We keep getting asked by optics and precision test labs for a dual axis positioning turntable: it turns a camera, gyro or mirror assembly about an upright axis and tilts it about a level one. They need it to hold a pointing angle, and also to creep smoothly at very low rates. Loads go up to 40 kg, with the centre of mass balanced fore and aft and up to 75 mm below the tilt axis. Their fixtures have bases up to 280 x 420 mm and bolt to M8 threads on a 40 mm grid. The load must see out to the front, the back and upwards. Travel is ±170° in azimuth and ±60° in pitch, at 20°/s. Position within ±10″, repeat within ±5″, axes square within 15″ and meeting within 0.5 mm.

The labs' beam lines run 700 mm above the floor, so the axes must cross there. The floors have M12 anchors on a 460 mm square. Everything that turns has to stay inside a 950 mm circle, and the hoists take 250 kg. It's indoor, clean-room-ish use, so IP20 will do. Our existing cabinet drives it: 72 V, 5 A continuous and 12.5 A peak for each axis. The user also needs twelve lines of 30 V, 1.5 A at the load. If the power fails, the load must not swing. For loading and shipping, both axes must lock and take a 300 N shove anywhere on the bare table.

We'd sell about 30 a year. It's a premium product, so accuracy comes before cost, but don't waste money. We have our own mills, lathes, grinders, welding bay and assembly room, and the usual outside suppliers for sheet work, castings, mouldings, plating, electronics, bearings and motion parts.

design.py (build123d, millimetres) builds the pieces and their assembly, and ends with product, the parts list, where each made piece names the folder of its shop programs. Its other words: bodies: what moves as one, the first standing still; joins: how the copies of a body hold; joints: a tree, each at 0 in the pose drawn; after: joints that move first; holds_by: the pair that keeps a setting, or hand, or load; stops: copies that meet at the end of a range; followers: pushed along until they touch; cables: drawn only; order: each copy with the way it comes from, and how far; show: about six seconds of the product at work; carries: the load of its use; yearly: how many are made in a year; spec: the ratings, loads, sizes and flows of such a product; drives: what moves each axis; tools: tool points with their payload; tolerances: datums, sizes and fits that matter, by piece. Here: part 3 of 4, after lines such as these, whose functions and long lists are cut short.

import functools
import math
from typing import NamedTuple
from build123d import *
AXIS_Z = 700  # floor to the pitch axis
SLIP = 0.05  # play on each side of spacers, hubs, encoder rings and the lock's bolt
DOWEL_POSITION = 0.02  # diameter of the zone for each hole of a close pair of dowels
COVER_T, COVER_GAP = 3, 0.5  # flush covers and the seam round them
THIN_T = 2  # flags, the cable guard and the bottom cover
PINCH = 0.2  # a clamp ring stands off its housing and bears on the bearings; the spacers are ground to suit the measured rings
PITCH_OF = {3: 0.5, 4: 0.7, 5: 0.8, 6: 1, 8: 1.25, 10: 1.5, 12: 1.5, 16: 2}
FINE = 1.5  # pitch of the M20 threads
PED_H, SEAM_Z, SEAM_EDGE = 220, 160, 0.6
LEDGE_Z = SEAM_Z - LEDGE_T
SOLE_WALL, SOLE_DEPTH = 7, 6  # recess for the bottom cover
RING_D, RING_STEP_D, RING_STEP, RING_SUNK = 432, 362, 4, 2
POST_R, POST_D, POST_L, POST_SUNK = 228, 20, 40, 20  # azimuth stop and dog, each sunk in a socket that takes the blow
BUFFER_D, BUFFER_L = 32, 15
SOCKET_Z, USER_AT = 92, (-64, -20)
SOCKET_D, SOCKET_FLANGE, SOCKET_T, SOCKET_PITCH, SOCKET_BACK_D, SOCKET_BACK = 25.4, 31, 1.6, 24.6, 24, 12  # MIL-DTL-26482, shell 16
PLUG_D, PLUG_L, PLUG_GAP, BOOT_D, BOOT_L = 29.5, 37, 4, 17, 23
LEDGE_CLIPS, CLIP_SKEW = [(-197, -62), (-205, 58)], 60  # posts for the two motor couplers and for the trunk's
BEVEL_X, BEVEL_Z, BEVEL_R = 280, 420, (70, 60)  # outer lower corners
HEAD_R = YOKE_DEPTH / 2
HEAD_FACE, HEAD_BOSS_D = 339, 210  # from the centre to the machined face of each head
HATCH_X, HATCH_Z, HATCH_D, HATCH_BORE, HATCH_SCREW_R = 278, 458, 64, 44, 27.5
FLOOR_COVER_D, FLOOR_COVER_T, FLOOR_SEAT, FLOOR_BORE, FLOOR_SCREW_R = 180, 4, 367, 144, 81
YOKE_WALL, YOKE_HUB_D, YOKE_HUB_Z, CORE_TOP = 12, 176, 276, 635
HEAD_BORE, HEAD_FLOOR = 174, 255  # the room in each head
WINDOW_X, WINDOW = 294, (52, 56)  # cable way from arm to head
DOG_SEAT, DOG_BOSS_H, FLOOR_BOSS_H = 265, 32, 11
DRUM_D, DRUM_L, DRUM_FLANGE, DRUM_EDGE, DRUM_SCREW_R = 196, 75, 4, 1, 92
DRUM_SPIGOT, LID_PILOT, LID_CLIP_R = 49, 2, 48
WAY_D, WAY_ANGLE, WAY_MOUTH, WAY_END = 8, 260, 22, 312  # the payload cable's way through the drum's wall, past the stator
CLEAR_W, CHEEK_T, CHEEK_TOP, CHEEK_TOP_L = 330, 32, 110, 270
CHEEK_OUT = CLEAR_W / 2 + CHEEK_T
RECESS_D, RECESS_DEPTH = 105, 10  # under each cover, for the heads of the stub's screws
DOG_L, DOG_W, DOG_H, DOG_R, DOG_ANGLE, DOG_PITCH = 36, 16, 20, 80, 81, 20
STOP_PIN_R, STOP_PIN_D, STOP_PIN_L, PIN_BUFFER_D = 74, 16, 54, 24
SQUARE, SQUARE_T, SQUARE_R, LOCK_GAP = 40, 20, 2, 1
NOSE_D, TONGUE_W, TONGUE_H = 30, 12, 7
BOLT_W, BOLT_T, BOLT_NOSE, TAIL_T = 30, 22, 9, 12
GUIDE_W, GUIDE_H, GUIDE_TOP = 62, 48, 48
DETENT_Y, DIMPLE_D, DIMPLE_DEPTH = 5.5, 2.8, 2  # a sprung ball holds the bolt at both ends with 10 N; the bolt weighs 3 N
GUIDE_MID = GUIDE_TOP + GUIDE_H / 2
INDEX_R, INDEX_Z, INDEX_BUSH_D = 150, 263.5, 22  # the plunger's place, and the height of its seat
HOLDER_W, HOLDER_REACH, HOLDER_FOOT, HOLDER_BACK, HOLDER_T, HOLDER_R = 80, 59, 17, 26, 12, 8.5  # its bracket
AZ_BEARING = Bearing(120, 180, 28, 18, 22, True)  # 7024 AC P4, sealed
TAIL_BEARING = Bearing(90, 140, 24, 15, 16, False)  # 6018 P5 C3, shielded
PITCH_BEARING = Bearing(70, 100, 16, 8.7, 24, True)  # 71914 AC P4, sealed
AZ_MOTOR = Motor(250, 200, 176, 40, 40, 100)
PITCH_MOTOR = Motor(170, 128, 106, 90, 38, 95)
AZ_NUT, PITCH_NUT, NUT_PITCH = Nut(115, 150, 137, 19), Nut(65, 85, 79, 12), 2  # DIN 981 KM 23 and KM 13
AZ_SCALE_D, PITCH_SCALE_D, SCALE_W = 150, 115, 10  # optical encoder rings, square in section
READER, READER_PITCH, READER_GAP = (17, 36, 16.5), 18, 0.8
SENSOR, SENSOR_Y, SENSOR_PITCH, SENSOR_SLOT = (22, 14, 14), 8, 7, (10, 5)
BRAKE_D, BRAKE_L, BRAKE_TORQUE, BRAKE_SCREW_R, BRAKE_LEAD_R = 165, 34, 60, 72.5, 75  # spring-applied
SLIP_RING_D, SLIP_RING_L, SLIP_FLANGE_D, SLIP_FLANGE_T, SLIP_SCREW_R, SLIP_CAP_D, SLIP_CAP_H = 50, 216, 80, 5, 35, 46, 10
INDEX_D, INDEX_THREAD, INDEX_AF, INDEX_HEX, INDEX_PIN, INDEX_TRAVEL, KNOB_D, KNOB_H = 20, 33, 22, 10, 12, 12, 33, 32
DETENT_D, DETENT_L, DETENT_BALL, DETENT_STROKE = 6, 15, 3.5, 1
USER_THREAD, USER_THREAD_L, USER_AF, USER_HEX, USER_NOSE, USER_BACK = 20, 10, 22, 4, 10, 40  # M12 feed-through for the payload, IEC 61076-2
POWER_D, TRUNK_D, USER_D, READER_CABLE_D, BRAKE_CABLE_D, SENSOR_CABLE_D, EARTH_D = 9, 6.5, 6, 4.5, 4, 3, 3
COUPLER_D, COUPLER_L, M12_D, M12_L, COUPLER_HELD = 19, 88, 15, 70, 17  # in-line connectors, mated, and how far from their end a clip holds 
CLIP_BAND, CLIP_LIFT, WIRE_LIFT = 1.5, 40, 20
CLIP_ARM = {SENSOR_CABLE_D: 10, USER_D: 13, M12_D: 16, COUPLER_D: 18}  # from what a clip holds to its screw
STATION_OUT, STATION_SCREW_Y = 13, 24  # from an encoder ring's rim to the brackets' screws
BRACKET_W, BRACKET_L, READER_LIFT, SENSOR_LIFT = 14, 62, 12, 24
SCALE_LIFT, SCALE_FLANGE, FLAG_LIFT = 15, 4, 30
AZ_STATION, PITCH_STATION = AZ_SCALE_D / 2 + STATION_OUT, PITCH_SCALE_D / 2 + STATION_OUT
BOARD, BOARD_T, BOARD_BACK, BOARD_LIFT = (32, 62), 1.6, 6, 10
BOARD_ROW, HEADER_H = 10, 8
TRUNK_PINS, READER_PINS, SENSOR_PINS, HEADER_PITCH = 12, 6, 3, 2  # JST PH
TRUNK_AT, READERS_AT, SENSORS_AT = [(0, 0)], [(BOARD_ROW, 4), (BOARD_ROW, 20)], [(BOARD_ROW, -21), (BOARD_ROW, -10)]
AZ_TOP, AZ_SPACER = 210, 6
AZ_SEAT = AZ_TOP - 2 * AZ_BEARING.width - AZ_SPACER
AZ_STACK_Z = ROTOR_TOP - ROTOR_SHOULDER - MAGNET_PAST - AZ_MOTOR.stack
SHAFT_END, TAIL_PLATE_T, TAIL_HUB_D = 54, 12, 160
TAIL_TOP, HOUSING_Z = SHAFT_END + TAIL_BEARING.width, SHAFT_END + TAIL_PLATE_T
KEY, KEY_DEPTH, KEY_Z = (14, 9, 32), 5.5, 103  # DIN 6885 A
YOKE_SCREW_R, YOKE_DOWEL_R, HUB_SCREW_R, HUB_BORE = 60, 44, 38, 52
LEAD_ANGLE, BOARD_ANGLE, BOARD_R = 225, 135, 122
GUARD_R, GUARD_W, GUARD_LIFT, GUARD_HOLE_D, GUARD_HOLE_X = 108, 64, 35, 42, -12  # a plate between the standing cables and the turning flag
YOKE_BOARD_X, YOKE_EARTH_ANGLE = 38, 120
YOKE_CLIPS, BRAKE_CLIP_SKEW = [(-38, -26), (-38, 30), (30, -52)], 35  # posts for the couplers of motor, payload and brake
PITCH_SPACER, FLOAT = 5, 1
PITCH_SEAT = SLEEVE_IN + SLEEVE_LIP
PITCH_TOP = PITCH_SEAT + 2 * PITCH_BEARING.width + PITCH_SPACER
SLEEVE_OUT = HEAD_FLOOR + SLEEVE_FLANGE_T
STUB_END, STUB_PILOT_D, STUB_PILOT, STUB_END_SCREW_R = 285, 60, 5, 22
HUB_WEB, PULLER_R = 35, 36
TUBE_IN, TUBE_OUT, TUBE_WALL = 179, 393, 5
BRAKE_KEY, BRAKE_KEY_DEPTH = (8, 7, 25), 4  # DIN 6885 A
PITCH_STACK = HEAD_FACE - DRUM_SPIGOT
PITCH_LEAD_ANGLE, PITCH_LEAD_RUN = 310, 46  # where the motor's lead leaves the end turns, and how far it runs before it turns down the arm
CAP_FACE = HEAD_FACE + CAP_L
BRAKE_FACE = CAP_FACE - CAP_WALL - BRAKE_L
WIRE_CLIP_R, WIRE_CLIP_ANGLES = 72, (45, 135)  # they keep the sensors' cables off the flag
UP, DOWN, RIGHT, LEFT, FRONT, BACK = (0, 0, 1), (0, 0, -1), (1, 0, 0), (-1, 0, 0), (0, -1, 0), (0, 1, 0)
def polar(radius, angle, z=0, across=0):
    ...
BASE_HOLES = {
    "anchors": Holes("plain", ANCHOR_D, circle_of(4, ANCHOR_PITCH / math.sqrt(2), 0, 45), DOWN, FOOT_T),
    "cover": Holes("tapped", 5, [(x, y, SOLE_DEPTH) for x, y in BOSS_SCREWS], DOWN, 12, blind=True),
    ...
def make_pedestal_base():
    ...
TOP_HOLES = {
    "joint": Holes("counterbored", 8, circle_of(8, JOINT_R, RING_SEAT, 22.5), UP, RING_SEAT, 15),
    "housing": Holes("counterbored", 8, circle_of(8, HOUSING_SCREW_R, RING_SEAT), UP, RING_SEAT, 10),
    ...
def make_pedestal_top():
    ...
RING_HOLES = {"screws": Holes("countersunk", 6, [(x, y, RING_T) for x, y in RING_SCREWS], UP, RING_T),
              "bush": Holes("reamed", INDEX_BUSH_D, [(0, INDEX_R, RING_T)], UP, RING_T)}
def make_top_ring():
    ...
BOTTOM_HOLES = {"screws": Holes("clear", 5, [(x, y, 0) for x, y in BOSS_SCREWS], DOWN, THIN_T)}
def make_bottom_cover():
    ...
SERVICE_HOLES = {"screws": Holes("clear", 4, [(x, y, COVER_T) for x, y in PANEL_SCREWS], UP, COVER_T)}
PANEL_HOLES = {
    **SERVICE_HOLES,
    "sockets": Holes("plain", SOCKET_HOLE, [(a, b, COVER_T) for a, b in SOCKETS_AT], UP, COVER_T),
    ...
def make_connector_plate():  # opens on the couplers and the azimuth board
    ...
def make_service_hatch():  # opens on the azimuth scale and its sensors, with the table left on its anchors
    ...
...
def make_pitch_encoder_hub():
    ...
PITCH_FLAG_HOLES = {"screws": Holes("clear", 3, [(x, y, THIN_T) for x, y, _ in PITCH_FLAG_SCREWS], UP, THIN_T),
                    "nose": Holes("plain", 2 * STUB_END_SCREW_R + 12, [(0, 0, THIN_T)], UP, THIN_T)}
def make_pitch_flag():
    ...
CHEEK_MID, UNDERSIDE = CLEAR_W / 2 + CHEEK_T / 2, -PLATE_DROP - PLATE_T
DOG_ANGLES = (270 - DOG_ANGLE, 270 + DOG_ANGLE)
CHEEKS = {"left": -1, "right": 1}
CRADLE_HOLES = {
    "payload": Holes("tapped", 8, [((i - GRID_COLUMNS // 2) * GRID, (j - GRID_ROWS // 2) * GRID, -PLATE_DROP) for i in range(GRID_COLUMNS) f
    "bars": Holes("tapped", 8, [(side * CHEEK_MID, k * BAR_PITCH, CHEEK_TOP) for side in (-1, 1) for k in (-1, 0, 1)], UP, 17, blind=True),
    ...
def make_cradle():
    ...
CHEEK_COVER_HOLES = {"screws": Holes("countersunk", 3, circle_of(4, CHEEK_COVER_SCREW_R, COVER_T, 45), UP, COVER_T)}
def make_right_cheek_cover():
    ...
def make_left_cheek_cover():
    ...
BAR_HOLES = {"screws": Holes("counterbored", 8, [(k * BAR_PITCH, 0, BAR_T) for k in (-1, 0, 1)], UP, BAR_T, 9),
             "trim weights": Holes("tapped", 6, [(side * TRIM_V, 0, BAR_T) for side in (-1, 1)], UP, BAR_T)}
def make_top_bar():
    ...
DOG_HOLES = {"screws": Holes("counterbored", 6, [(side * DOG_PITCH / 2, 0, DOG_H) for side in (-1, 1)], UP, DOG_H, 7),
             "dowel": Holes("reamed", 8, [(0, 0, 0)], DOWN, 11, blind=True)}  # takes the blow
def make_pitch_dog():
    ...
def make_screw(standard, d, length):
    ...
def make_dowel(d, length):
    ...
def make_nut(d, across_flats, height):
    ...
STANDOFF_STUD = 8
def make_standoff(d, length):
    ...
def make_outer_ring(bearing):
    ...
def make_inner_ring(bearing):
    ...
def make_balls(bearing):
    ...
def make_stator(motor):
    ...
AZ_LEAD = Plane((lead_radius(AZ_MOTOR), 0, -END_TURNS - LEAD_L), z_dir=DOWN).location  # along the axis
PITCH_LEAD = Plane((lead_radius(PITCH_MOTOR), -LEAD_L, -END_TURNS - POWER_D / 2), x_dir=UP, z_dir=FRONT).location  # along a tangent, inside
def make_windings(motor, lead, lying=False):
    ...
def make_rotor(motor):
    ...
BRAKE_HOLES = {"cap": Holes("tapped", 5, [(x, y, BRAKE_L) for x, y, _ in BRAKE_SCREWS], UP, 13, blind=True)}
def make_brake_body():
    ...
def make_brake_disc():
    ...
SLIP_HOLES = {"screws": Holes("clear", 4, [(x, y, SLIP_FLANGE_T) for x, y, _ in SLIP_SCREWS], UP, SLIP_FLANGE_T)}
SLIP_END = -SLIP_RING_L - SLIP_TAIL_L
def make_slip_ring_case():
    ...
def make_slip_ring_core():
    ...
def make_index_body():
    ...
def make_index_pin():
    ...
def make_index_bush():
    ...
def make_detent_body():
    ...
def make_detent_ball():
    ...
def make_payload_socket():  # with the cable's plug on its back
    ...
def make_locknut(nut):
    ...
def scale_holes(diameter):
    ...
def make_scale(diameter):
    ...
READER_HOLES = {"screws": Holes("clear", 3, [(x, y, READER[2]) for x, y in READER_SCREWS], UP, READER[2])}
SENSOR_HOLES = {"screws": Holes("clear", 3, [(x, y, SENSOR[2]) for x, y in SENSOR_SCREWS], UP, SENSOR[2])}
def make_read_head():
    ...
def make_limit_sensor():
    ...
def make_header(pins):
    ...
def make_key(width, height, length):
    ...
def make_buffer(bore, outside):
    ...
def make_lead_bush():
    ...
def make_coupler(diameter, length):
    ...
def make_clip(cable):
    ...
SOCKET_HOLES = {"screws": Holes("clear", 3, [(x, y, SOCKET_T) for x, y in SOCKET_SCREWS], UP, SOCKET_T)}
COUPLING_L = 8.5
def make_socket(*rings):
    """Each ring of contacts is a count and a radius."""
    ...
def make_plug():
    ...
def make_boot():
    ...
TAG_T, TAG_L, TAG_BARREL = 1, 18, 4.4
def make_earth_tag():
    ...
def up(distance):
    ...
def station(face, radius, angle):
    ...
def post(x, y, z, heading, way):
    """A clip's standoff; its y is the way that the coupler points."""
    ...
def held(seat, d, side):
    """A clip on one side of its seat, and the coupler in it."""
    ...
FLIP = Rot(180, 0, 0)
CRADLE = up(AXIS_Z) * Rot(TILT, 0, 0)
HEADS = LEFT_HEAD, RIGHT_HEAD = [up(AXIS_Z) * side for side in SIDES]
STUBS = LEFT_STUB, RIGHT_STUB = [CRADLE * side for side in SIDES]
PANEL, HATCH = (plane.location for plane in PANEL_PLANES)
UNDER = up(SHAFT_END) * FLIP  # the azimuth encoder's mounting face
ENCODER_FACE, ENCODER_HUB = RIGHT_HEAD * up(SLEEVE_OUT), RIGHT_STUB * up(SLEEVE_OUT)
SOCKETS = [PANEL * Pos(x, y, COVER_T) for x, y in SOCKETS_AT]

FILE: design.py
READER_STATIONS = [station(UNDER, AZ_STATION, angle) for angle in (270, 90)] + [station(ENCODER_FACE, PITCH_STATION, angle) for angle in (0, 180)]
SENSOR_STATIONS = [station(UNDER, AZ_STATION, 0), station(ENCODER_FACE, PITCH_STATION, 90)]
BOARDS = [station(UNDER, BOARD_R, -BOARD_ANGLE) * Rot(0, 0, 180) * up(BOARD_LIFT), Pos(YOKE_BOARD_X, 0, YOKE_HUB_Z + BOARD_LIFT)]
LEDGE_POSTS = [post(x, y, LEDGE_Z, math.copysign(CLIP_SKEW, y), DOWN) for x, y in LEDGE_CLIPS]
YOKE_POSTS = [post(x, y, YOKE_HUB_Z, heading, UP) for (x, y), heading in zip(YOKE_CLIPS, (180, 180, -BRAKE_CLIP_SKEW))]
TWIN_SEAT, TRUNK_SEAT, MOTOR_SEAT, USER_SEAT, BRAKE_SEAT = (at * up(CLIP_LIFT) for at in LEDGE_POSTS + YOKE_POSTS)
# pitch motor and azimuth motor in the pedestal, pitch motor in the yoke; pitch trunk in the pedestal, payload and brake in the yoke
MOTOR_CLIPS, MOTOR_COUPLERS = zip(held(TWIN_SEAT, COUPLER_D, -1), held(TWIN_SEAT * up(2 * CLIP_BAND), COUPLER_D, 1), held(MOTOR_SEAT, COUPLER_D, 1))
M12_CLIPS, M12_COUPLERS = zip(held(TRUNK_SEAT, M12_D, 1), held(USER_SEAT, M12_D, -1), held(BRAKE_SEAT, M12_D, -1))
WIRE_POSTS = [station(ENCODER_FACE, WIRE_CLIP_R, angle) * Rot(0, 0, 180) for angle in WIRE_CLIP_ANGLES]
WIRE_CLIPS = [at * Pos(-CLIP_ARM[SENSOR_CABLE_D], 0, WIRE_LIFT) for at in WIRE_POSTS]
LID = LEFT_HEAD * up(HEAD_FACE + DRUM_END)
LID_CLIP = LID * Plane(polar(LID_CLIP_R, WAY_ANGLE, -LID_PILOT), x_dir=polar(1, WAY_ANGLE + 90), z_dir=DOWN).location
GUIDE, INDEX = RIGHT_HEAD * Pos(0, -GUIDE_MID, CAP_FACE), Pos(0, INDEX_R, INDEX_Z)
DETENT = GUIDE * Plane((BOLT_W / 2 + SLIP, DETENT_Y, TAIL_T / 2), z_dir=LEFT).location
BALL_OUT = 2 * SLIP + (DIMPLE_D - (math.sqrt(2) - 1) * DETENT_BALL) / 2  # seated in a dimple, still pressed in from its full stroke
AZ_PAIR = [up(AZ_SEAT + AZ_BEARING.width) * FLIP, up(AZ_TOP - AZ_BEARING.width)]  # back to back
PITCH_PAIRS = [at for head in HEADS for at in (head * up(PITCH_SEAT + PITCH_BEARING.width) * FLIP, head * up(PITCH_TOP - PITCH_BEARING.width))]
AZ_STATOR, PITCH_STATOR = up(AZ_STACK_Z) * Rot(0, 0, LEAD_ANGLE), LEFT_HEAD * up(PITCH_STACK) * Rot(0, 0, PITCH_LEAD_ANGLE)
PLATE_TAG = PANEL * Rot(0, 180, 0)  # every earth tag lies on masked, bare metal
LEDGE_TAGS = [Pos(x, y, LEDGE_Z) * FLIP * Rot(0, 0, -90) for x, y, _ in BASE_HOLES["earth"].points]
YOKE_TAG = station(up(YOKE_HUB_Z), YOKE_SCREW_R, YOKE_EARTH_ANGLE) * Rot(0, 0, -90)

AT = {
    "Pedestal base": [Location()],
    "Pedestal top": [up(SEAM_Z)],
    "Top ring": [up(PED_H - RING_SUNK)],
    "Index bush": [Pos(0, INDEX_R, PED_H - RING_SUNK)],
    "Bottom cover": [up(SOLE_DEPTH - THIN_T)],
    "Connector plate": [PANEL],
    "Service hatch": [HATCH],
    "Payload socket": [PANEL * Pos(*USER_AT, COVER_T), LEFT_STUB * up(TUBE_IN) * FLIP],
    "Socket nut": [PANEL * Pos(*USER_AT) * FLIP],
    "Power socket": SOCKETS[:1], "Signal socket": SOCKETS[1:],
    "Power plug": [SOCKETS[0] * up(PLUG_GAP)], "Signal plug": [SOCKETS[1] * up(PLUG_GAP)],
    "Plug boot": [at * up(PLUG_GAP + PLUG_L) for at in SOCKETS],
    "Earth tag": [PLATE_TAG, *LEDGE_TAGS, YOKE_TAG],
    "Earth nut": [PANEL * up(COVER_T)],
    "Stop post": [Pos(POST_R, 0, PED_H - POST_SUNK), Pos(-POST_R, 0, DOG_SEAT) * FLIP],
    "Post buffer": [Pos(POST_R, 0, PED_H - POST_SUNK + POST_L - BUFFER_L)],
    "Pin buffer": [LEFT_HEAD * Pos(0, -STOP_PIN_R, HEAD_FLOOR - STOP_PIN_L + 1)],
    "Spindle housing": [up(HOUSING_Z)],
    "Azimuth outer ring": AZ_PAIR, "Azimuth balls": AZ_PAIR, "Azimuth inner ring": AZ_PAIR,
    "Azimuth inner spacer": [up(AZ_SEAT + AZ_BEARING.width)],
    "Azimuth outer spacer": [up(AZ_SEAT + AZ_BEARING.width)],
    "Azimuth clamp ring": [up(AZ_CLAMP_Z)],
    "Azimuth shaft": [up(SHAFT_END)],
    "Azimuth locknut": [up(AZ_SEAT) * FLIP],
    "Key": [up(SHAFT_END) * KEYWAY.location],
    "Azimuth rotor hub": [up(TAIL_TOP)],
    "Azimuth stator": [AZ_STATOR], "Azimuth windings": [AZ_STATOR], "Azimuth rotor": [AZ_STATOR],
    "Tail plate": [up(SHAFT_END)],
    "Lead bush": [up(SHAFT_END) * seat for seat in TAIL_HOLES["lead"].seats()],
    "Tail outer ring": [up(SHAFT_END)], "Tail balls": [up(SHAFT_END)], "Tail inner ring": [up(SHAFT_END)],
    "Azimuth encoder hub": [UNDER],
    "Azimuth scale": [UNDER * up(SCALE_LIFT)],
    "Azimuth flag": [UNDER * up(FLAG_LIFT)],
    "Reader bracket": READER_STATIONS,
    "Read head": [at * up(READER_LIFT) for at in READER_STATIONS],
    "Sensor bracket": SENSOR_STATIONS,
    "Limit sensor": [at * Pos(0, side * SENSOR_Y, SENSOR_LIFT) for at in SENSOR_STATIONS for side in (-1, 1)],
    "Junction board": BOARDS,
    "Board standoff": [at * Pos(0, side * STATION_SCREW_Y, -BOARD_LIFT) for at in BOARDS for side in (-1, 1)],
    **{name: [at * Pos(x, y, BOARD_T) for at in BOARDS for x, y in spots] for name, spots in (("Trunk header", TRUNK_AT), ("Reader header", READERS_AT), ("Sensor header", SENSORS_AT))},
    "Guard standoff": [up(SHAFT_END) * seat for seat in TAIL_HOLES["guard"].seats()],
    "Cable guard": [up(GUARD_Z)],
    "Clip standoff": LEDGE_POSTS + YOKE_POSTS,
    "Short standoff": WIRE_POSTS,
    "Motor clip": MOTOR_CLIPS, "Motor coupler": MOTOR_COUPLERS,
    "Signal clip": M12_CLIPS, "Signal coupler": M12_COUPLERS,
    "Wire clip": WIRE_CLIPS, "Lid clip": [LID_CLIP],
    "Yoke": [Location()],
    "Arm cover": [Plane((x, side * (HEAD_R - COVER_T), HATCH_Z), x_dir=RIGHT, z_dir=(0, side, 0)).location for side in (-1, 1) for x in (-HATCH_X, HATCH_X)],
    "Floor cover": [up(FLOOR_SEAT)],
    "Slip ring case": [up(YOKE_HUB_Z)], "Slip ring core": [up(YOKE_HUB_Z)],
    "Index bracket": [Plane((-HOLDER_W / 2, HEAD_R, INDEX_Z), x_dir=BACK, z_dir=RIGHT).location],
    "Index body": [INDEX], "Index pin": [INDEX * up(INDEX_TRAVEL)],
    "Stop pin": [LEFT_HEAD * Pos(0, -STOP_PIN_R, HEAD_FLOOR - STOP_PIN_L)],
    "Motor sleeve": [LEFT_HEAD * up(HEAD_FLOOR)],
    "Encoder sleeve": [RIGHT_HEAD * up(HEAD_FLOOR)],
    "Pitch outer ring": PITCH_PAIRS, "Pitch balls": PITCH_PAIRS, "Pitch inner ring": PITCH_PAIRS,
    "Pitch inner spacer": [head * up(PITCH_SEAT + PITCH_BEARING.width) for head in HEADS],
    "Pitch outer spacer": [head * up(PITCH_SEAT + PITCH_BEARING.width) for head in HEADS],

    "Pitch clamp ring": [LEFT_HEAD * up(SLEEVE_OUT + FLOAT), ENCODER_FACE * up(PINCH)],
    "Stub shaft": [stub * up(CHEEK_OUT) for stub in STUBS],
    "Pitch locknut": [stub * up(PITCH_TOP) for stub in STUBS],
    "Cable tube": [LEFT_STUB * up(TUBE_IN)],
    "Pitch rotor hub": [LEFT_STUB * up(STUB_END)],
    "Pitch stator": [PITCH_STATOR], "Pitch windings": [PITCH_STATOR], "Pitch rotor": [PITCH_STATOR],
    "Motor drum": [LEFT_HEAD * up(HEAD_FACE)],
    "Drum lid": [LID],
    "Pitch encoder hub": [ENCODER_HUB],
    "Pitch scale": [ENCODER_HUB * up(SCALE_LIFT)],
    "Pitch flag": [ENCODER_HUB * up(FLAG_LIFT)],
    "Brake key": [ENCODER_HUB * NOSE_KEYWAY.location],
    "Brake body": [RIGHT_HEAD * up(BRAKE_FACE)], "Brake disc": [RIGHT_STUB * up(BRAKE_FACE)],
    "Encoder cap": [RIGHT_HEAD * up(HEAD_FACE)],
    "Lock square": [RIGHT_STUB * up(CAP_FACE + LOCK_GAP)],
    "Lock bolt": [RIGHT_HEAD * Pos(0, -GUIDE_TOP, CAP_FACE)],
    "Lock guide": [GUIDE],
    "Detent body": [DETENT], "Detent ball": [DETENT * up(BALL_OUT - DETENT_BALL / 2)],
    "Cradle": [CRADLE],
    "Left cheek cover": [LEFT_STUB * up(CLEAR_W / 2 + COVER_T) * FLIP],
    "Right cheek cover": [RIGHT_STUB * up(CLEAR_W / 2 + COVER_T) * FLIP],
    "Top bar": [CRADLE * Pos(side * CHEEK_MID, 0, CHEEK_TOP) * Rot(0, 0, 90) for side in (-1, 1)],
    "Pitch dog": [station(LEFT_STUB * up(CHEEK_OUT), DOG_R, angle) for angle in DOG_ANGLES],
}


def through(piece, holes, lift=0):
    """The seats of a hole pattern in every copy of a piece."""
    return [at * seat for at in AT[piece] for seat in holes.seats(lift)]


CAP, CONE, BUTTON, PIN = "ISO4762", "ISO10642", "ISO7380", "ISO2338"
# Screws and locknuts are set with thread-locking compound, all but the earth screws, whose toothed washers are left out
FASTENERS = {  # standard, diameter, length, seats
    "Joint screw": (CAP, 8, 55, through("Pedestal top", TOP_HOLES["joint"])),
    "Housing screw": (CAP, 8, 65, through("Pedestal top", TOP_HOLES["housing"])),
    "Ring screw": (CONE, 6, 16, through("Top ring", RING_HOLES["screws"])),
    "Bottom screw": (BUTTON, 5, 12, through("Bottom cover", BOTTOM_HOLES["screws"])),
    "Panel screw": (BUTTON, 4, 10, through("Connector plate", PANEL_HOLES["screws"]) + through("Service hatch", SERVICE_HOLES["screws"])),
    "Socket screw": (BUTTON, 3, 5, through("Power socket", SOCKET_HOLES["screws"]) + through("Signal socket", SOCKET_HOLES["screws"])),
    "Earth stud": (CAP, 5, 16, [PLATE_TAG * up(TAG_T)]),
    "Earth screw": (CAP, 5, 10, [at * up(TAG_T) for at in (*LEDGE_TAGS, YOKE_TAG)]),
    "Post screw": (CAP, 6, 45, through("Stop post", POST_HOLES["screw"])),
    "Azimuth clamp screw": (CONE, 6, 20, through("Azimuth clamp ring", AZ_CLAMP_HOLES["screws"])),
    "Tail screw": (CAP, 6, 16, through("Tail plate", TAIL_HOLES["screws"])),
    "Azimuth hub screw": (CAP, 5, 30, through("Azimuth encoder hub", AZ_HUB_HOLES["screws"])),
    "Azimuth scale screw": (CAP, 3, 10, through("Azimuth scale", scale_holes(AZ_SCALE_D)["screws"])),
    "Azimuth flag screw": (BUTTON, 3, 8, through("Azimuth flag", AZ_FLAG_HOLES["screws"])),
    "Reader bracket screw": (CAP, 4, 16, through("Reader bracket", READER_BRACKET_HOLES["screws"])),
    "Sensor bracket screw": (CAP, 4, 16, through("Sensor bracket", SENSOR_BRACKET_HOLES["screws"])),
    "Read head screw": (CAP, 3, 25, through("Read head", READER_HOLES["screws"])),
    "Sensor screw": (CAP, 3, 20, through("Limit sensor", SENSOR_HOLES["screws"])),
    "Board screw": (BUTTON, 4, 8, through("Junction board", BOARD_HOLES["screws"])),
    "Guard screw": (BUTTON, 4, 8, through("Cable guard", GUARD_HOLES["screws"])),
    "Twin clip screw": (BUTTON, 5, 12, [TWIN_SEAT * up(4 * CLIP_BAND)]),
    "Clip screw": (BUTTON, 5, 10, [at * up(2 * CLIP_BAND) for at in (TRUNK_SEAT, MOTOR_SEAT, USER_SEAT, BRAKE_SEAT, *[p * up(WIRE_LIFT) for p in WIRE_POSTS], LID_CLIP * Pos(CLIP_ARM[USER_D], 0))]),
    "Yoke screw": (CAP, 10, 35, through("Yoke", YOKE_HOLES["shaft"])),
    "Slip ring screw": (CAP, 4, 16, through("Slip ring case", SLIP_HOLES["screws"])),
    "Index screw": (CAP, 8, 25, through("Index bracket", HOLDER_HOLES["screws"])),
    "Floor cover screw": (CONE, 4, 12, through("Floor cover", FLOOR_COVER_HOLES["screws"])),
    "Arm cover screw": (CONE, 3, 10, through("Arm cover", HATCH_HOLES["screws"])),
    "Sleeve screw": (CAP, 8, 25, through("Motor sleeve", MOTOR_SLEEVE_HOLES["screws"]) + through("Encoder sleeve", ENCODER_SLEEVE_HOLES["screws"])),
    "Pitch clamp screw": (CAP, 4, 12, through("Pitch clamp ring", PITCH_CLAMP_HOLES["screws"])),
    "Rotor hub screw": (CAP, 6, 45, [AT["Pitch rotor hub"][0] * Pos(x, y, HUB_WEB) for x, y, _ in PITCH_ROTOR_HUB_HOLES["screws"].points]),
    "Drum screw": (CAP, 5, 70, through("Motor drum", DRUM_HOLES["screws"])),
    "Lid screw": (CONE, 4, 16, through("Drum lid", LID_HOLES["screws"])),
    "Pitch hub screw": (CAP, 6, 20, through("Pitch encoder hub", PITCH_HUB_HOLES["screws"])),
    "Pitch scale screw": (CAP, 3, 10, through("Pitch scale", scale_holes(PITCH_SCALE_D)["screws"])),
    "Pitch flag screw": (BUTTON, 3, 8, through("Pitch flag", PITCH_FLAG_HOLES["screws"])),
    "Cap screw": (CAP, 5, 25, through("Encoder cap", CAP_HOLES["screws"])),
    "Brake screw": (CAP, 5, 16, through("Encoder cap", CAP_HOLES["brake"])),
    "Square screw": (CAP, 8, 25, through("Lock square", SQUARE_HOLES["screw"])),
    "Guide screw": (CAP, 6, 25, through("Lock guide", GUIDE_HOLES["screws"])),
    "Cheek screw": (CAP, 6, 35, [at * FLIP for name in CHEEKS for at in through("Cradle", CRADLE_HOLES[f"{name} stub"], RECESS_DEPTH - CHEEK_T)]),
    "Cheek cover screw": (CONE, 3, 8, through("Left cheek cover", CHEEK_COVER_HOLES["screws"]) + through("Right cheek cover", CHEEK_COVER_HOLES["screws"])),
    "Bar screw": (CAP, 8, 25, through("Top bar", BAR_HOLES["screws"])),
    "Dog screw": (CAP, 6, 25, through("Pitch dog", DOG_HOLES["screws"])),
    "Pedestal dowel": (PIN, 8, 20, through("Pedestal base", BASE_HOLES["dowels"], -10)),
    "Yoke dowel": (PIN, 8, 24, through("Azimuth shaft", SHAFT_HOLES["dowel"], -12)),
    "Azimuth hub dowel": (PIN, 5, 16, through("Azimuth shaft", SHAFT_HOLES["hub dowel"], -8)),
    "Sleeve dowel": (PIN, 6, 24, through("Encoder sleeve", ENCODER_SLEEVE_HOLES["dowels"], -24)),
    "Dog dowel": (PIN, 8, 20, through("Cradle", CRADLE_HOLES["dog dowels"], -12)),
    "Cheek dowel": (PIN, 6, 20, through("Stub shaft", STUB_HOLES["cheek dowel"], -10)),
    "Pitch hub dowel": (PIN, 5, 16, through("Stub shaft", STUB_HOLES["hub dowel"], -8)),
    "Guide dowel": (PIN, 8, 20, through("Encoder cap", CAP_HOLES["guide dowels"], -8)),
}
AT.update({name: fastener[3] for name, fastener in FASTENERS.items()})


def placed(name, piece):
    return [at * piece for at in AT[name]]


def fasteners(name):
    standard, d, length, _ = FASTENERS[name]
    return placed(name, make_dowel(d, length) if standard == PIN else make_screw(standard, d, length))


if __name__ == "__main__":
    assembly = Compound(children=[
        *placed("Pedestal base", make_pedestal_base()),  # Pedestal base
        *placed("Pedestal top", make_pedestal_top()),  # Pedestal top
        *placed("Top ring", make_top_ring()),  # Top ring
        *placed("Index bush", make_index_bush()),  # Index bush
        *placed("Bottom cover", make_bottom_cover()),  # Bottom cover
        *placed("Connector plate", make_connector_plate()),  # Connector plate
        *placed("Service hatch", make_service_hatch()),  # Service hatch
        *placed("Payload socket", make_payload_socket()),  # Payload socket
        *placed("Socket nut", make_nut(USER_THREAD, 24, 3)),  # Socket nut
        *placed("Power socket", make_socket((7, 6.5), (1, 0))),  # Power socket
        *placed("Signal socket", make_socket((15, 8.2), (9, 4.9), (2, 1.7))),  # Signal socket
        *placed("Power plug", make_plug()),  # Power plug
        *placed("Signal plug", make_plug()),  # Signal plug
        *placed("Plug boot", make_boot()),  # Plug boot
        *placed("Earth tag", make_earth_tag()),  # Earth tag
        *placed("Earth nut", make_nut(5, 8, 4.7)),  # Earth nut
        *placed("Stop post", make_stop_post()),  # Stop post
        *placed("Post buffer", make_buffer(POST_D, BUFFER_D)),  # Post buffer
        *placed("Pin buffer", make_buffer(STOP_PIN_D, PIN_BUFFER_D)),  # Pin buffer
        *placed("Spindle housing", make_spindle_housing()),  # Spindle housing
        *placed("Azimuth outer ring", make_outer_ring(AZ_BEARING)),  # Azimuth outer ring
        *placed("Azimuth balls", make_balls(AZ_BEARING)),  # Azimuth balls
        *placed("Azimuth inner ring", make_inner_ring(AZ_BEARING)),  # Azimuth inner ring
        *placed("Azimuth inner spacer", make_azimuth_inner_spacer()),  # Azimuth inner spacer
        *placed("Azimuth outer spacer", make_azimuth_outer_spacer()),  # Azimuth outer spacer
        *placed("Azimuth clamp ring", make_azimuth_clamp_ring()),  # Azimuth clamp ring
        *placed("Azimuth shaft", make_azimuth_shaft()),  # Azimuth shaft
        *placed("Key", make_key(*KEY)),  # Key
        *placed("Azimuth rotor hub", make_azimuth_rotor_hub()),  # Azimuth rotor hub
        *placed("Azimuth locknut", make_locknut(AZ_NUT)),  # Azimuth locknut
        *placed("Azimuth stator", make_stator(AZ_MOTOR)),  # Azimuth stator
        *placed("Azimuth windings", make_windings(AZ_MOTOR, AZ_LEAD)),  # Azimuth windings
        *placed("Azimuth rotor", make_rotor(AZ_MOTOR)),  # Azimuth rotor
        *placed("Tail plate", make_tail_plate()),  # Tail plate
        *placed("Lead bush", make_lead_bush()),  # Lead bush
        *placed("Tail outer ring", make_outer_ring(TAIL_BEARING)),  # Tail outer ring
        *placed("Tail balls", make_balls(TAIL_BEARING)),  # Tail balls
        *placed("Tail inner ring", make_inner_ring(TAIL_BEARING)),  # Tail inner ring
        *placed("Azimuth encoder hub", make_azimuth_encoder_hub()),  # Azimuth encoder hub
        *placed("Azimuth scale", make_scale(AZ_SCALE_D)),  # Azimuth scale
        *placed("Azimuth flag", make_azimuth_flag()),  # Azimuth flag
        *placed("Reader bracket", make_reader_bracket()),  # Reader bracket
        *placed("Read head", make_read_head()),  # Read head
        *placed("Sensor bracket", make_sensor_bracket()),  # Sensor bracket
        *placed("Limit sensor", make_limit_sensor()),  # Limit sensor
        *placed("Junction board", make_junction_board()),  # Junction board
        *placed("Board standoff", make_standoff(4, BOARD_LIFT)),  # Board standoff
        *placed("Trunk header", make_header(TRUNK_PINS)),  # Trunk header
        *placed("Reader header", make_header(READER_PINS)),  # Reader header
        *placed("Sensor header", make_header(SENSOR_PINS)),  # Sensor header
        *placed("Clip standoff", make_standoff(5, CLIP_LIFT)),  # Clip standoff
        *placed("Guard standoff", make_standoff(4, GUARD_LIFT)),  # Guard standoff
        *placed("Cable guard", make_cable_guard()),  # Cable guard
        *placed("Signal clip", make_clip(M12_D)),  # Signal clip
        *placed("Signal coupler", make_coupler(M12_D, M12_L)),  # Signal coupler
        *placed("Motor clip", make_clip(COUPLER_D)),  # Motor clip
        *placed("Motor coupler", make_coupler(COUPLER_D, COUPLER_L)),  # Motor coupler
        *placed("Short standoff", make_standoff(5, WIRE_LIFT)),  # Short standoff
        *placed("Wire clip", make_clip(SENSOR_CABLE_D)),  # Wire clip
        *placed("Lid clip", make_clip(USER_D)),  # Lid clip
        *placed("Yoke", make_yoke()),  # Yoke
        *placed("Arm cover", make_arm_cover()),  # Arm cover
        *placed("Floor cover", make_floor_cover()),  # Floor cover
        *placed("Slip ring case", make_slip_ring_case()),  # Slip ring case
        *placed("Slip ring core", make_slip_ring_core()),  # Slip ring core
        *placed("Index bracket", make_index_bracket()),  # Index bracket
        *placed("Index body", make_index_body()),  # Index body
        *placed("Index pin", make_index_pin()),  # Index pin
        *placed("Stop pin", make_stop_pin()),  # Stop pin
        *placed("Motor sleeve", make_motor_sleeve()),  # Motor sleeve
        *placed("Encoder sleeve", make_encoder_sleeve()),  # Encoder sleeve
        *placed("Pitch outer ring", make_outer_ring(PITCH_BEARING)),  # Pitch outer ring
        *placed("Pitch balls", make_balls(PITCH_BEARING)),  # Pitch balls
        *placed("Pitch inner ring", make_inner_ring(PITCH_BEARING)),  # Pitch inner ring
        *placed("Pitch inner spacer", make_pitch_inner_spacer()),  # Pitch inner spacer
        *placed("Pitch outer spacer", make_pitch_outer_spacer()),  # Pitch outer spacer
        *placed("Pitch clamp ring", make_pitch_clamp_ring()),  # Pitch clamp ring
        *placed("Stub shaft", make_stub_shaft()),  # Stub shaft
        *placed("Pitch locknut", make_locknut(PITCH_NUT)),  # Pitch locknut
        *placed("Cable tube", make_cable_tube()),  # Cable tube
        *placed("Pitch rotor hub", make_pitch_rotor_hub()),  # Pitch rotor hub
        *placed("Pitch stator", make_stator(PITCH_MOTOR)),  # Pitch stator
        *placed("Pitch windings", make_windings(PITCH_MOTOR, PITCH_LEAD, lying=True)),  # Pitch windings
        *placed("Pitch rotor", make_rotor(PITCH_MOTOR)),  # Pitch rotor
        *placed("Motor drum", make_motor_drum()),  # Motor drum
        *placed("Drum lid", make_drum_lid()),  # Drum lid
        *placed("Pitch encoder hub", make_pitch_encoder_hub()),  # Pitch encoder hub
        *placed("Pitch scale", make_scale(PITCH_SCALE_D)),  # Pitch scale
        *placed("Pitch flag", make_pitch_flag()),  # Pitch flag
        *placed("Brake key", make_key(*BRAKE_KEY)),  # Brake key
        *placed("Brake body", make_brake_body()),  # Brake body
        *placed("Brake disc", make_brake_disc()),  # Brake disc
        *placed("Encoder cap", make_encoder_cap()),  # Encoder cap
        *placed("Lock square", make_lock_square()),  # Lock square
        *placed("Lock bolt", make_lock_bolt()),  # Lock bolt
        *placed("Lock guide", make_lock_guide()),  # Lock guide
        *placed("Detent body", make_detent_body()),  # Detent body
        *placed("Detent ball", make_detent_ball()),  # Detent ball
        *placed("Cradle", make_cradle()),  # Cradle
        *placed("Left cheek cover", make_left_cheek_cover()),  # Left cheek cover
        *placed("Right cheek cover", make_right_cheek_cover()),  # Right cheek cover
        *placed("Top bar", make_top_bar()),  # Top bar
        *placed("Pitch dog", make_pitch_dog()),  # Pitch dog
        *fasteners("Joint screw"),  # Joint screw
        *fasteners("Housing screw"),  # Housing screw
        *fasteners("Ring screw"),  # Ring screw
        *fasteners("Bottom screw"),  # Bottom screw
        *fasteners("Panel screw"),  # Panel screw
        *fasteners("Socket screw"),  # Socket screw
        *fasteners("Earth stud"),  # Earth stud
        *fasteners("Earth screw"),  # Earth screw
        *fasteners("Post screw"),  # Post screw
        *fasteners("Azimuth clamp screw"),  # Azimuth clamp screw
        *fasteners("Tail screw"),  # Tail screw
        *fasteners("Azimuth hub screw"),  # Azimuth hub screw
        *fasteners("Azimuth scale screw"),  # Azimuth scale screw
        *fasteners("Azimuth flag screw"),  # Azimuth flag screw
        *fasteners("Reader bracket screw"),  # Reader bracket screw
        *fasteners("Sensor bracket screw"),  # Sensor bracket screw
        *fasteners("Read head screw"),  # Read head screw
        *fasteners("Sensor screw"),  # Sensor screw
        *fasteners("Board screw"),  # Board screw
        *fasteners("Guard screw"),  # Guard screw
        *fasteners("Twin clip screw"),  # Twin clip screw
        *fasteners("Clip screw"),  # Clip screw
        *fasteners("Yoke screw"),  # Yoke screw
        *fasteners("Slip ring screw"),  # Slip ring screw
        *fasteners("Index screw"),  # Index screw
        *fasteners("Floor cover screw"),  # Floor cover screw
        *fasteners("Arm cover screw"),  # Arm cover screw
        *fasteners("Sleeve screw"),  # Sleeve screw
        *fasteners("Pitch clamp screw"),  # Pitch clamp screw
        *fasteners("Rotor hub screw"),  # Rotor hub screw
        *fasteners("Drum screw"),  # Drum screw
        *fasteners("Lid screw"),  # Lid screw
        *fasteners("Pitch hub screw"),  # Pitch hub screw
        *fasteners("Pitch scale screw"),  # Pitch scale screw
        *fasteners("Pitch flag screw"),  # Pitch flag screw
        *fasteners("Cap screw"),  # Cap screw
        *fasteners("Brake screw"),  # Brake screw
        *fasteners("Square screw"),  # Square screw
        *fasteners("Guide screw"),  # Guide screw
        *fasteners("Cheek screw"),  # Cheek screw
        *fasteners("Cheek cover screw"),  # Cheek cover screw
        *fasteners("Bar screw"),  # Bar screw
        *fasteners("Dog screw"),  # Dog screw
        *fasteners("Pedestal dowel"),  # Pedestal dowel
        *fasteners("Yoke dowel"),  # Yoke dowel
        *fasteners("Azimuth hub dowel"),  # Azimuth hub dowel
        *fasteners("Sleeve dowel"),  # Sleeve dowel
        *fasteners("Dog dowel"),  # Dog dowel
        *fasteners("Cheek dowel"),  # Cheek dowel
        *fasteners("Pitch hub dowel"),  # Pitch hub dowel
        *fasteners("Guide dowel"),  # Guide dowel
    ])


# ================================================================ cables
def spot(frame, *point):
    return (frame * Pos(*point)).position


def bends(body, d, *corners):
    """Points and directions along straight runs joined by bends of a little over three diameters."""
    corners, radius = [Vector(c) for c in corners], 3.25 * d
    ways = [(b - a).normalized() for a, b in zip(corners, corners[1:])]
    points = [(corners[0], ways[0])]
    for corner, before, after in zip(corners[1:], ways, ways[1:]):
        half = math.radians(before.get_angle(after)) / 2
        middle = corner + (after - before).normalized() * radius * (1 / math.cos(half) - 1)
        points += [(corner - before * radius * math.tan(half), before), *[(middle, (before + after).normalized())] * (half > 0.4), (corner + after * radius * math.tan(half), after)]
    points.append((corners[-1], ways[-1]))
    apart = [p for p, following in zip(points[1:], points[2:]) if (p[0] - following[0]).length > 1.5 and (p[0] - corners[0]).length > 1.5]
    return [[body, [round(v, 2) for v in p], [round(v, 3) for v in way]] for p, way in [points[0], *apart, points[-1]]]


def cable(d, finish, *runs):
    return {"d": d, "finish": finish, "through": [point for body, *corners in runs for point in bends(body, d, *corners)]}


def at_height(point, z):
    return Vector(point.X, point.Y, z)


def into(header, z):
    """The last two corners of a cable that turns into a header's plug from the level z."""
    top = spot(header, 0, 0, HEADER_H)
    return at_height(top, z), top


def from_socket(k, x, y, length):
    return spot(SOCKETS[k], x, y, -SOCKET_BACK), spot(SOCKETS[k], x, y, -SOCKET_BACK - length)


def from_reader(k, side, length):
    return [spot(AT["Read head"][k], -4, side * (READER[1] / 2 + run), READER[2] / 2) for run in (0, length)]


def from_sensor(k, side, length):
    return [spot(AT["Limit sensor"][k], 3, side * (SENSOR[1] / 2 + run), SENSOR[2] / 2) for run in (0, length)]


def from_tag(tag, length=13):
    return [spot(tag, 0, TAG_L + run, TAG_BARREL / 2 + 0.2) for run in (0, length)]


def in_clip(k, *runs):
    return [spot(WIRE_CLIPS[k], 0, run, SENSOR_CABLE_D / 2 + CLIP_BAND) for run in runs]


def to_coupler(socket, x, y, coupler):
    """A pigtail from the back of a socket, with one bend, into a coupler at its own level."""
    start, end = from_socket(socket, x, y, 0)[0], coupler.position
    way = spot(coupler, 0, 0, 1) - end
    return start, end + way * ((start.Y - end.Y) / way.Y), end


def from_coupler(coupler, length, run):
    return spot(coupler, 0, 0, length), spot(coupler, 0, 0, length + run)


def down_to_slip_ring(corner, d, x, y):
    """Down to the bottom cover, and under the guard to the slip ring's standing part."""
    low = SOLE_DEPTH + d / 2 + 0.5
    return at_height(corner, low), (corner.X, y, low), (x, y, low), (x, y, YOKE_HUB_Z + SLIP_END)


def from_slip_ring(coupler, run):
    """Up from the slip ring's cap into a coupler."""
    corner = spot(coupler, 0, 0, -run)
    return at_height(corner, SLIP_TOP), corner, coupler.position


def down_the_arm(x, y, header, z):
    return (x, y, AXIS_Z - 75), (x, y, BEVEL_Z + 20), (x - 40, y, z), (130, spot(header, 0, 0, 0).Y, z), *into(header, z)


def up_the_arm(coupler, length, x, y):
    end = spot(coupler, 0, 0, length)
    return end, (0.85 * x, end.Y, end.Z), (x, y, BEVEL_Z + 20)


LOW_RUN, BEAM_RUN, SLIP_TOP = 12.5, 318, YOKE_HUB_Z + SLIP_CAP_H
AZ_TAIL, PITCH_TAIL, BRAKE_TAIL = (AZ_STATOR * AZ_LEAD).position, (PITCH_STATOR * PITCH_LEAD).position, spot(RIGHT_HEAD, *polar(BRAKE_LEAD_R, 252, BRAKE_FACE))
PITCH_TURN = spot(PITCH_STATOR * PITCH_LEAD, 0, 0, PITCH_LEAD_RUN)
PITCH_OUT, AZ_OUT = (from_coupler(at, COUPLER_L, 32) for at in MOTOR_COUPLERS[:2])
TRUNK_OUT, BRAKE_OUT = from_coupler(M12_COUPLERS[0], M12_L, 23), from_coupler(M12_COUPLERS[2], M12_L, 8)
USER_IN, USER_OUT = ([spot(at, 0, 0, -USER_BACK - run) for run in (0, 22)] for at in AT["Payload socket"])
LID_RUN = HEAD_FACE + DRUM_END - LID_PILOT - CLIP_BAND - USER_D / 2

WAY_IN, WAY_OUT = (spot(LEFT_HEAD, *polar(DRUM_SCREW_R, WAY_ANGLE, u)) for u in (WINDOW_X + 4, LID_RUN))
POWER, SIGNAL, EARTH = "orange rubber", "grey rubber", "yellow-green rubber"

# Supply, all from the control cabinet, which holds the fuses, the two servo drives, the safety relay and the stop button:
#   72 V link, two drives of 5 A rated and 12.5 A peak -> power socket (8 contacts of 13 A: 2 x U V W, earth, one spare; screens on the shell) -> a pigtail and a coupler for each motor
#     -> azimuth motor by its own 4 x 1.5 + 2 x 2 x 0.5 mm2 cable
#     -> pitch motor by a like cable through the slip ring to a coupler under the floor cover, then up the left arm
#   24 V 1.2 A, the pitch drive's brake output in series with a contact of the safety relay -> signal socket -> the pitch motor's cable -> slip ring -> coupler -> up the right arm to the brake
#   5 V 1.5 A -> signal socket (26 contacts: 5 V, 0 V, 2 x 10 signals, the brake's pair, two thermistors that return on 0 V; a short lead joins these last to the motor cables)
#     -> one screened trunk of 12 x 0.22 mm2 to each junction board (1.1 A self-resetting fuse), the pitch trunk by a coupler and the slip ring; it drops 0.15 V
#     -> two read heads (0.25 A each, BiSS-C to the drive's two feedback inputs) and two limit sensors (15 mA each, to the drive's limit inputs)
#   the user's own supply and signals, 12 lines of 30 V 1.5 A -> payload socket on the connector plate -> slip ring -> coupler -> left arm, drum and cable tube -> payload socket in the left cheek;
#     this cable alone twists, 60 degrees in the tube's 0.18 m, and is rated for 360 degrees a metre
#   protective earth -> power socket -> pedestal -> connector plate, in 1.5 mm2; each stator by its cable's fourth core; the yoke by two more ways of the slip ring
# The stop button has both drives brake to a halt, and then the safety relay cuts them and the brake. A drive fault or a power cut drops the brake at once and shorts the windings.
# Its springs hold 60 N m, against 36 N m for the loaded cradle at full tilt. Gravity does not load the azimuth axis, which the index pin holds for loading. There is no fan.
CABLES = [
    cable(POWER_D, POWER, ("base", *to_coupler(0, -5, -2, MOTOR_COUPLERS[1]))),
    cable(POWER_D, POWER, ("base", *AZ_OUT, at_height(AZ_OUT[1], 22), at_height(AZ_TAIL, 22), AZ_TAIL)),
    cable(POWER_D, POWER, ("base", *to_coupler(0, 5, 1, MOTOR_COUPLERS[0]))),
    cable(POWER_D, POWER, ("base", *PITCH_OUT, *down_to_slip_ring(PITCH_OUT[1], POWER_D, 5, -9))),
    cable(POWER_D, POWER, ("yoke", *from_slip_ring(MOTOR_COUPLERS[2], 34))),
    cable(POWER_D, POWER, ("yoke", *up_the_arm(MOTOR_COUPLERS[2], COUPLER_L, PITCH_TURN.X, PITCH_TURN.Y), PITCH_TURN, PITCH_TAIL)),
    cable(BRAKE_CABLE_D, POWER, ("yoke", *from_slip_ring(M12_COUPLERS[2], 21))),
    cable(BRAKE_CABLE_D, POWER, ("yoke", *BRAKE_OUT, (250, BRAKE_OUT[1].Y, BRAKE_OUT[1].Z), (WINDOW_X + 4, BRAKE_TAIL.Y, BEVEL_Z + 20), (WINDOW_X + 4, BRAKE_TAIL.Y, BRAKE_TAIL.Z), BRAKE_TAIL)),
    cable(SENSOR_CABLE_D, SIGNAL, ("base", *from_socket(0, -2, 8.5, 18), *reversed(from_socket(1, 5, 8.5, 18)))),
    cable(TRUNK_D, SIGNAL, ("base", *from_socket(1, 4, -4, 70), (-165, 70, LOW_RUN), *into(AT["Trunk header"][0], LOW_RUN))),
    cable(TRUNK_D, SIGNAL, ("base", *to_coupler(1, -4, 3, M12_COUPLERS[0]))),
    cable(TRUNK_D, SIGNAL, ("base", *TRUNK_OUT, *down_to_slip_ring(TRUNK_OUT[1], TRUNK_D, 3, 9.5))),
    cable(TRUNK_D, SIGNAL, ("yoke", (-6, 3, SLIP_TOP), (-6, 3, BEAM_RUN), *into(AT["Trunk header"][1], BEAM_RUN))),
    cable(USER_D, SIGNAL, ("base", *USER_IN, *down_to_slip_ring(USER_IN[1], USER_D, 5, 1))),
    cable(USER_D, SIGNAL, ("yoke", *from_slip_ring(M12_COUPLERS[1], 25))),
    cable(USER_D, SIGNAL, ("yoke", *up_the_arm(M12_COUPLERS[1], M12_L, WAY_IN.X, WAY_IN.Y), WAY_IN, WAY_OUT, (-LID_RUN, 0, AXIS_Z), (-HEAD_FACE, 0, AXIS_Z)),
          ("cradle", *reversed(USER_OUT))),  # its crimped contacts go into the coupler once it is drawn through the drum
    cable(READER_CABLE_D, SIGNAL, ("base", *from_reader(0, -1, 14), (-54, 79, 14), *into(AT["Reader header"][0], 14))),
    cable(READER_CABLE_D, SIGNAL, ("base", *from_reader(1, 1, 28), (-95, -35, 38), (-98, 18, 38), (-96, 44, 15), *into(AT["Reader header"][1], 15))),
    cable(SENSOR_CABLE_D, SIGNAL, ("base", *from_sensor(0, -1, 30), (40, 104, 21), (-30, 108, 18), *into(AT["Sensor header"][0], 18))),
    cable(SENSOR_CABLE_D, SIGNAL, ("base", *from_sensor(1, 1, 18), (118, -33, 21), (118, 45, 21), (48, 116, 21), (-62, 120, 14), *into(AT["Sensor header"][1], 14))),
    cable(READER_CABLE_D, SIGNAL, ("yoke", *from_reader(2, -1, 22), *down_the_arm(289, 10, AT["Reader header"][3], BEAM_RUN))),
    cable(READER_CABLE_D, SIGNAL, ("yoke", *from_reader(3, 1, 22), *down_the_arm(289, -10, AT["Reader header"][2], BEAM_RUN))),
    *[cable(SENSOR_CABLE_D, SIGNAL, ("yoke", *from_sensor(k, side, 12), *in_clip(k - 2, 14 * side, -14 * side), (292, -side * 80, AXIS_Z + 20), (292, -side * 80, AXIS_Z - 20),
                                     (298, -side * 50, AXIS_Z - 62), *down_the_arm(295, y, AT["Sensor header"][header], BEAM_RUN - 6)))
      for k, side, y, header in ((2, -1, 3, 3), (3, 1, -16, 2))],
    cable(EARTH_D, EARTH, ("base", *from_socket(0, 1, -9.5, 25), at_height(from_tag(LEDGE_TAGS[0])[1], SOCKET_Z - 9.5), *reversed(from_tag(LEDGE_TAGS[0])))),
    cable(EARTH_D, EARTH, ("base", *from_tag(PLATE_TAG), at_height(from_tag(LEDGE_TAGS[1])[1], from_tag(PLATE_TAG)[1].Z), *reversed(from_tag(LEDGE_TAGS[1])))),
    cable(EARTH_D, EARTH, ("yoke", (-14, 8, SLIP_TOP), (-14, 8, SLIP_TOP + 15), at_height(from_tag(YOKE_TAG)[1], SLIP_TOP + 15), *reversed(from_tag(YOKE_TAG)))),
]


# ================================================================ the product
def every(*names):
    return [f"{name}-{k + 1}" for name in names for k in range(len(AT[name]))]


def first(*names):
    """The first half of the copies: those of the azimuth axis, or of the left side."""
    return [copy for name in names for copy in every(name)[:len(AT[name]) // 2]]


def second(*names):
    return [copy for name in names for copy in every(name)[len(AT[name]) // 2:]]


def put(copies, way, travel=120):
    return {"put": copies, "from": [round(v, 4) for v in way], "travel": travel}


def group(name, start, *steps):
    return {"group": name, "steps": [{"put": start}, *steps]}


def made(name, material, finish):
    return {name: {"folder": name.lower().replace(" ", "_"), "material": material, "finish": finish}}


def bought(name, what, material, finish, grams, **more):
    return {name: {"bought": what, "material": material, "finish": finish, "grams": grams, **more}}


def thread(male, d, pitch, start, end):
    return {"male": male, "d": d, "pitch": pitch, "from": [0, 0, start], "to": [0, 0, end]}


def close_pair(holes):
    """Two dowel holes that are reamed in one holding and measured for their place."""
    return {"features": [{"at": [round(v, 2) for v in seat.position], "size": "H7", "position": DOWEL_POSITION} for seat in holes.seats(-holes.depth / 2)]}


def bearing_unit(name, what, grams):
    return {**bought(f"{name} outer ring", what, "bearing steel", "ground steel", round(0.42 * grams)), **bought(f"{name} inner ring", what, "bearing steel", "ground steel", round(0.33 * grams)),
            **bought(f"{name} balls", what, "steel balls in a brass cage", "brass", round(0.25 * grams))}


def motor_unit(name, motor, stator, windings, rotor):
    what = f"frameless torque motor {motor.outside} x {motor.stack}, bore {motor.bore}, {motor.rated} N m at 5 A, {motor.peak} N m at 12.5 A, 72 V, with thermistor"
    return {**bought(f"{name} stator", what, "laminated silicon steel", "steel", stator), **bought(f"{name} windings", what, "copper, potted", "copper", windings),
            **bought(f"{name} rotor", what, "steel ring with neodymium magnets", "nickel", rotor)}


def standoff_unit(name, d, length, grams):
    return bought(name, f"male-female hexagon standoff M{d} x {length} + {STANDOFF_STUD}", "brass", "nickel", grams,
                  threads=[thread(True, d, PITCH_OF[d], 0, -STANDOFF_STUD), thread(False, d, PITCH_OF[d], length, length - STANDOFF_STUD)])


def connector_unit(name, insert):
    return {**bought(f"{name} socket", f"circular box socket MIL-DTL-26482, shell 16, {insert}, keyed", "aluminium", GREEN, 25, threads=[thread(True, SOCKET_D, 1, PLUG_GAP + COUPLING_L, PLUG_GAP - 1)]),
            **bought(f"{name} plug", f"circular cable plug MIL-DTL-26482, shell 16, {insert}, keyed", "aluminium", GREEN, 40, threads=[thread(False, SOCKET_D, 1, 0, COUPLING_L)])}


def bearing_copies(name, k):
    return [f"{name} {part}-{k}" for part in ("outer ring", "balls", "inner ring")]


def cartridge(name, sleeve, half, k, out, inward):
    """A pitch cartridge is built aside: bearings and spacers into the sleeve, the stub through them, the nut for preload."""
    return [group(f"{name} stub", half("Stub shaft"), put(half("Cheek dowel"), inward, 30), put(half("Pitch hub dowel"), out, 30)),
            group(name, every(sleeve), put(bearing_copies("Pitch", k), out), put(half("Pitch outer spacer", "Pitch inner spacer"), out), put(bearing_copies("Pitch", k + 1), out),
                  put([f"@{name} stub"], inward), put(half("Pitch locknut"), out), put(half("Pitch clamp ring"), out), put(half("Pitch clamp screw"), out))]


def sensing(half, way):
    """The steps that fit one axis with its read heads and limit sensors."""
    return [put(half("Reader bracket", "Sensor bracket"), way), put(half("Reader bracket screw", "Sensor bracket screw"), way), put(half("Read head"), way), put(half("Read head screw"), way),
            put(half("Limit sensor"), way), put(half("Sensor screw"), way)]


def clipped(kind, k):
    """A coupler goes into its clip aside."""
    way = spot(AT[f"{kind} coupler"][k - 1], 0, 0, 1) - AT[f"{kind} coupler"][k - 1].position
    return group(f"{kind.lower()} coupler {k}", [f"{kind} clip-{k}"], put([f"{kind} coupler-{k}"], way))


def through_floor(copies, x, y):
    """What lies partly under the yoke's floor goes down the opening and then aside."""
    return {"put": copies, "path": [[0, 0, 1], [x, y, 1], [x, y, 120]]}


def board_steps(name, half, way):
    return [group(name, half("Junction board"), put(half("Trunk header", "Reader header", "Sensor header"), way, 20))]


PAINT, GREEN, ANODISED, BLACK = "#dfe1d6 paint", "#2f4a32 paint", "anodised aluminium", "blackened steel"
IRON, CAST_ALUMINIUM, ALUMINIUM, SHEET, STEEL, THIN_STEEL = "cast iron", "aluminium A356", "aluminium 6061-T6", "aluminium 5052-H32", "steel C45", "steel DC01"
PLATE_UP, KEY_SIDE = (tuple(spot(CRADLE, *way) - CRADLE.position) for way in (UP, BACK))
BRIGHT = ("Arm cover screw", "Floor cover screw", "Cheek cover screw", "Lid screw", "Ring screw", "Panel screw", "Socket screw", "Bar screw", "Cap screw", "Brake screw", "Earth stud", "Earth screw")
TAGS, TAG_SCREWS, POSTS, POST_SCREWS = every("Earth tag"), every("Earth screw"), every("Clip standoff"), every("Clip screw")
SENSING = ("Reader bracket", "Sensor bracket", "Reader bracket screw", "Sensor bracket screw", "Read head", "Read head screw", "Limit sensor", "Sensor screw",
           "Junction board", "Board standoff", "Board screw", "Trunk header", "Reader header", "Sensor header")
BRAKE = f"spring-applied holding brake {BRAKE_D} x {BRAKE_L}, {BRAKE_TORQUE} N m, bore {NOSE_D} with keyway, released by 24 V 28 W"
SLIP_RING = f"capsule slip ring {SLIP_RING_D} x {SLIP_RING_L} with flange and leads, 6 ways of 15 A and 30 of 2 A, gold on gold"
INDEX_PLUNGER = "index plunger M20x1.5, pin 12, travel 12, with rest position"
BALL_PLUNGER = "ball plunger M6x15 with hexagon socket, ball 3.5, 7 to 14 N"

product = {
    "name": "Dual axis positioning turntable",
    "yearly": 30,
    "pieces": {
        **made("Pedestal base", IRON, PAINT), **made("Pedestal top", IRON, PAINT), **made("Top ring", ALUMINIUM, PAINT), **made("Bottom cover", SHEET, ANODISED),
        **made("Connector plate", SHEET, PAINT), **made("Service hatch", SHEET, PAINT), **made("Cable guard", THIN_STEEL, BLACK), **made("Stop post", STEEL, BLACK),
        **made("Spindle housing", IRON, BLACK), **made("Azimuth clamp ring", STEEL, BLACK), **made("Azimuth inner spacer", STEEL, BLACK), **made("Azimuth outer spacer", STEEL, BLACK),
        **made("Azimuth shaft", STEEL, "nickel"), **made("Azimuth rotor hub", ALUMINIUM, ANODISED), **made("Tail plate", ALUMINIUM, ANODISED), **made("Azimuth encoder hub", STEEL, BLACK),
        **made("Azimuth flag", THIN_STEEL, BLACK), **made("Reader bracket", ALUMINIUM, ANODISED), **made("Sensor bracket", ALUMINIUM, ANODISED), **made("Junction board", "FR4", "green"),
        **made("Yoke", CAST_ALUMINIUM, PAINT), **made("Arm cover", SHEET, PAINT), **made("Floor cover", SHEET, PAINT), **made("Index bracket", ALUMINIUM, ANODISED), **made("Stop pin", STEEL, BLACK),
        **made("Motor sleeve", STEEL, BLACK), **made("Encoder sleeve", STEEL, BLACK), **made("Pitch inner spacer", STEEL, BLACK), **made("Pitch outer spacer", STEEL, BLACK),
        **made("Pitch clamp ring", STEEL, BLACK), **made("Stub shaft", STEEL, BLACK), **made("Pitch rotor hub", ALUMINIUM, ANODISED), **made("Motor drum", ALUMINIUM, ANODISED),
        **made("Cable tube", STEEL, BLACK), **made("Drum lid", ALUMINIUM, ANODISED), **made("Pitch encoder hub", STEEL, BLACK), **made("Pitch flag", THIN_STEEL, BLACK), **made("Encoder cap", ALUMINIUM, ANODISED),
        **made("Lock square", STEEL, "nickel"), **made("Lock bolt", STEEL, "nickel"), **made("Lock guide", STEEL, "nickel"),
        **made("Cradle", CAST_ALUMINIUM, PAINT), **made("Left cheek cover", SHEET, PAINT), **made("Right cheek cover", SHEET, PAINT),
        **made("Top bar", STEEL, "grey phosphated steel"), **made("Pitch dog", STEEL, "nickel"),
        **bearing_unit("Azimuth", "angular contact ball bearing 7024 AC 2RZ P4, 120 x 180 x 28, with non-contact seals, greased for life", 2100),
        **bearing_unit("Tail", "deep groove ball bearing 6018 2Z P5 C3, 90 x 140 x 24, with shields, greased for life", 1150),
        **bearing_unit("Pitch", "angular contact ball bearing 71914 AC 2RZ P4, 70 x 100 x 16, with non-contact seals, greased for life", 340),
        **motor_unit("Azimuth", AZ_MOTOR, 4700, 1500, 2200), **motor_unit("Pitch", PITCH_MOTOR, 5950, 1100, 2720),
        **bought("Brake body", BRAKE, "steel, with a copper coil", "zinc steel", 4100,
                 threads=[{**thread(False, 5, PITCH_OF[5], 0, 0), "from": [x, y, z], "to": [x, y, z - BRAKE_HOLES["cap"].depth]} for x, y, z in BRAKE_HOLES["cap"].points]),
        **bought("Brake disc", BRAKE, "steel hub and friction disc", "dark grey paint", 450),
        **bought("Slip ring case", SLIP_RING, "aluminium", ANODISED, 700), **bought("Slip ring core", SLIP_RING, "steel shaft with gold rings", "steel", 300),
        **bought("Index body", INDEX_PLUNGER, "zinc steel", "zinc steel", 66, threads=[thread(True, INDEX_D, FINE, -1, -INDEX_THREAD)]),
        **bought("Index pin", INDEX_PLUNGER, "hardened steel pin with a PA6 knob", "black", 66),
        **bought("Index bush", "hardened slotted locating bush 22 x 10, slot 12 x 16", "hardened steel", "ground steel", 17),
        **bought("Detent body", BALL_PLUNGER, "steel", BLACK, 2.53, threads=[thread(True, DETENT_D, PITCH_OF[DETENT_D], 0, -DETENT_L)]),
        **bought("Detent ball", BALL_PLUNGER, "hardened steel", "steel", 0.175),
        **bought("Azimuth locknut", "bearing locknut DIN 981 KM 23, M115x2", "steel", "steel", 1010, threads=[thread(False, AZ_NUT.thread, NUT_PITCH, 0, AZ_NUT.height)]),
        **bought("Pitch locknut", "bearing locknut DIN 981 KM 13, M65x2", "steel", "steel", 200, threads=[thread(False, PITCH_NUT.thread, NUT_PITCH, 0, PITCH_NUT.height)]),
        **bought("Azimuth scale", "absolute optical encoder ring 150 mm, 26 bit", "stainless steel", "stainless steel", 335),
        **bought("Pitch scale", "absolute optical encoder ring 115 mm, 26 bit", "stainless steel", "stainless steel", 250),
        **bought("Read head", "absolute optical read head, BiSS-C, 5 V 0.25 A", "aluminium", "dark grey paint", 18),
        **bought("Limit sensor", "slotted photoelectric sensor, 5 mm slot, 5 V 15 mA", "PBT", "black plastic", 5),
        **bought("Trunk header", "JST PH header with plug, 12 pins", "PA66", "white plastic", 1.2),
        **bought("Reader header", "JST PH header with plug, 6 pins", "PA66", "white plastic", 0.6),
        **bought("Sensor header", "JST PH header with plug, 3 pins", "PA66", "white plastic", 0.3),
        **standoff_unit("Board standoff", 4, BOARD_LIFT, 3.5), **standoff_unit("Clip standoff", 5, CLIP_LIFT, 18), **standoff_unit("Short standoff", 5, WIRE_LIFT, 9),
        **standoff_unit("Guard standoff", 4, GUARD_LIFT, 12),
        **bought("Motor clip", "nylon P-clip 19 mm, M5", "PA66", "black plastic", 2.2), **bought("Wire clip", "nylon P-clip 3 mm, M5", "PA66", "black plastic", 0.7),
        **bought("Motor coupler", "in-line motor connector, plug and coupling, 3 + earth of 14 A and 5 signal contacts, keyed", "zinc and PA66", "black plastic", 60),
        **bought("Signal coupler", "in-line M12 connector, plug and coupling, 12 crimp contacts of 1.5 A, keyed", "zinc and PA66", "black plastic", 30),
        **bought("Lead bush", "flanged nylon cable bush 14 x 10 x 12", "PA66", "black plastic", 1.3),
        **bought("Signal clip", "nylon P-clip 15 mm, M5", "PA66", "black plastic", 1.8), **bought("Lid clip", "nylon P-clip 6 mm, M5", "PA66", "black plastic", 1),
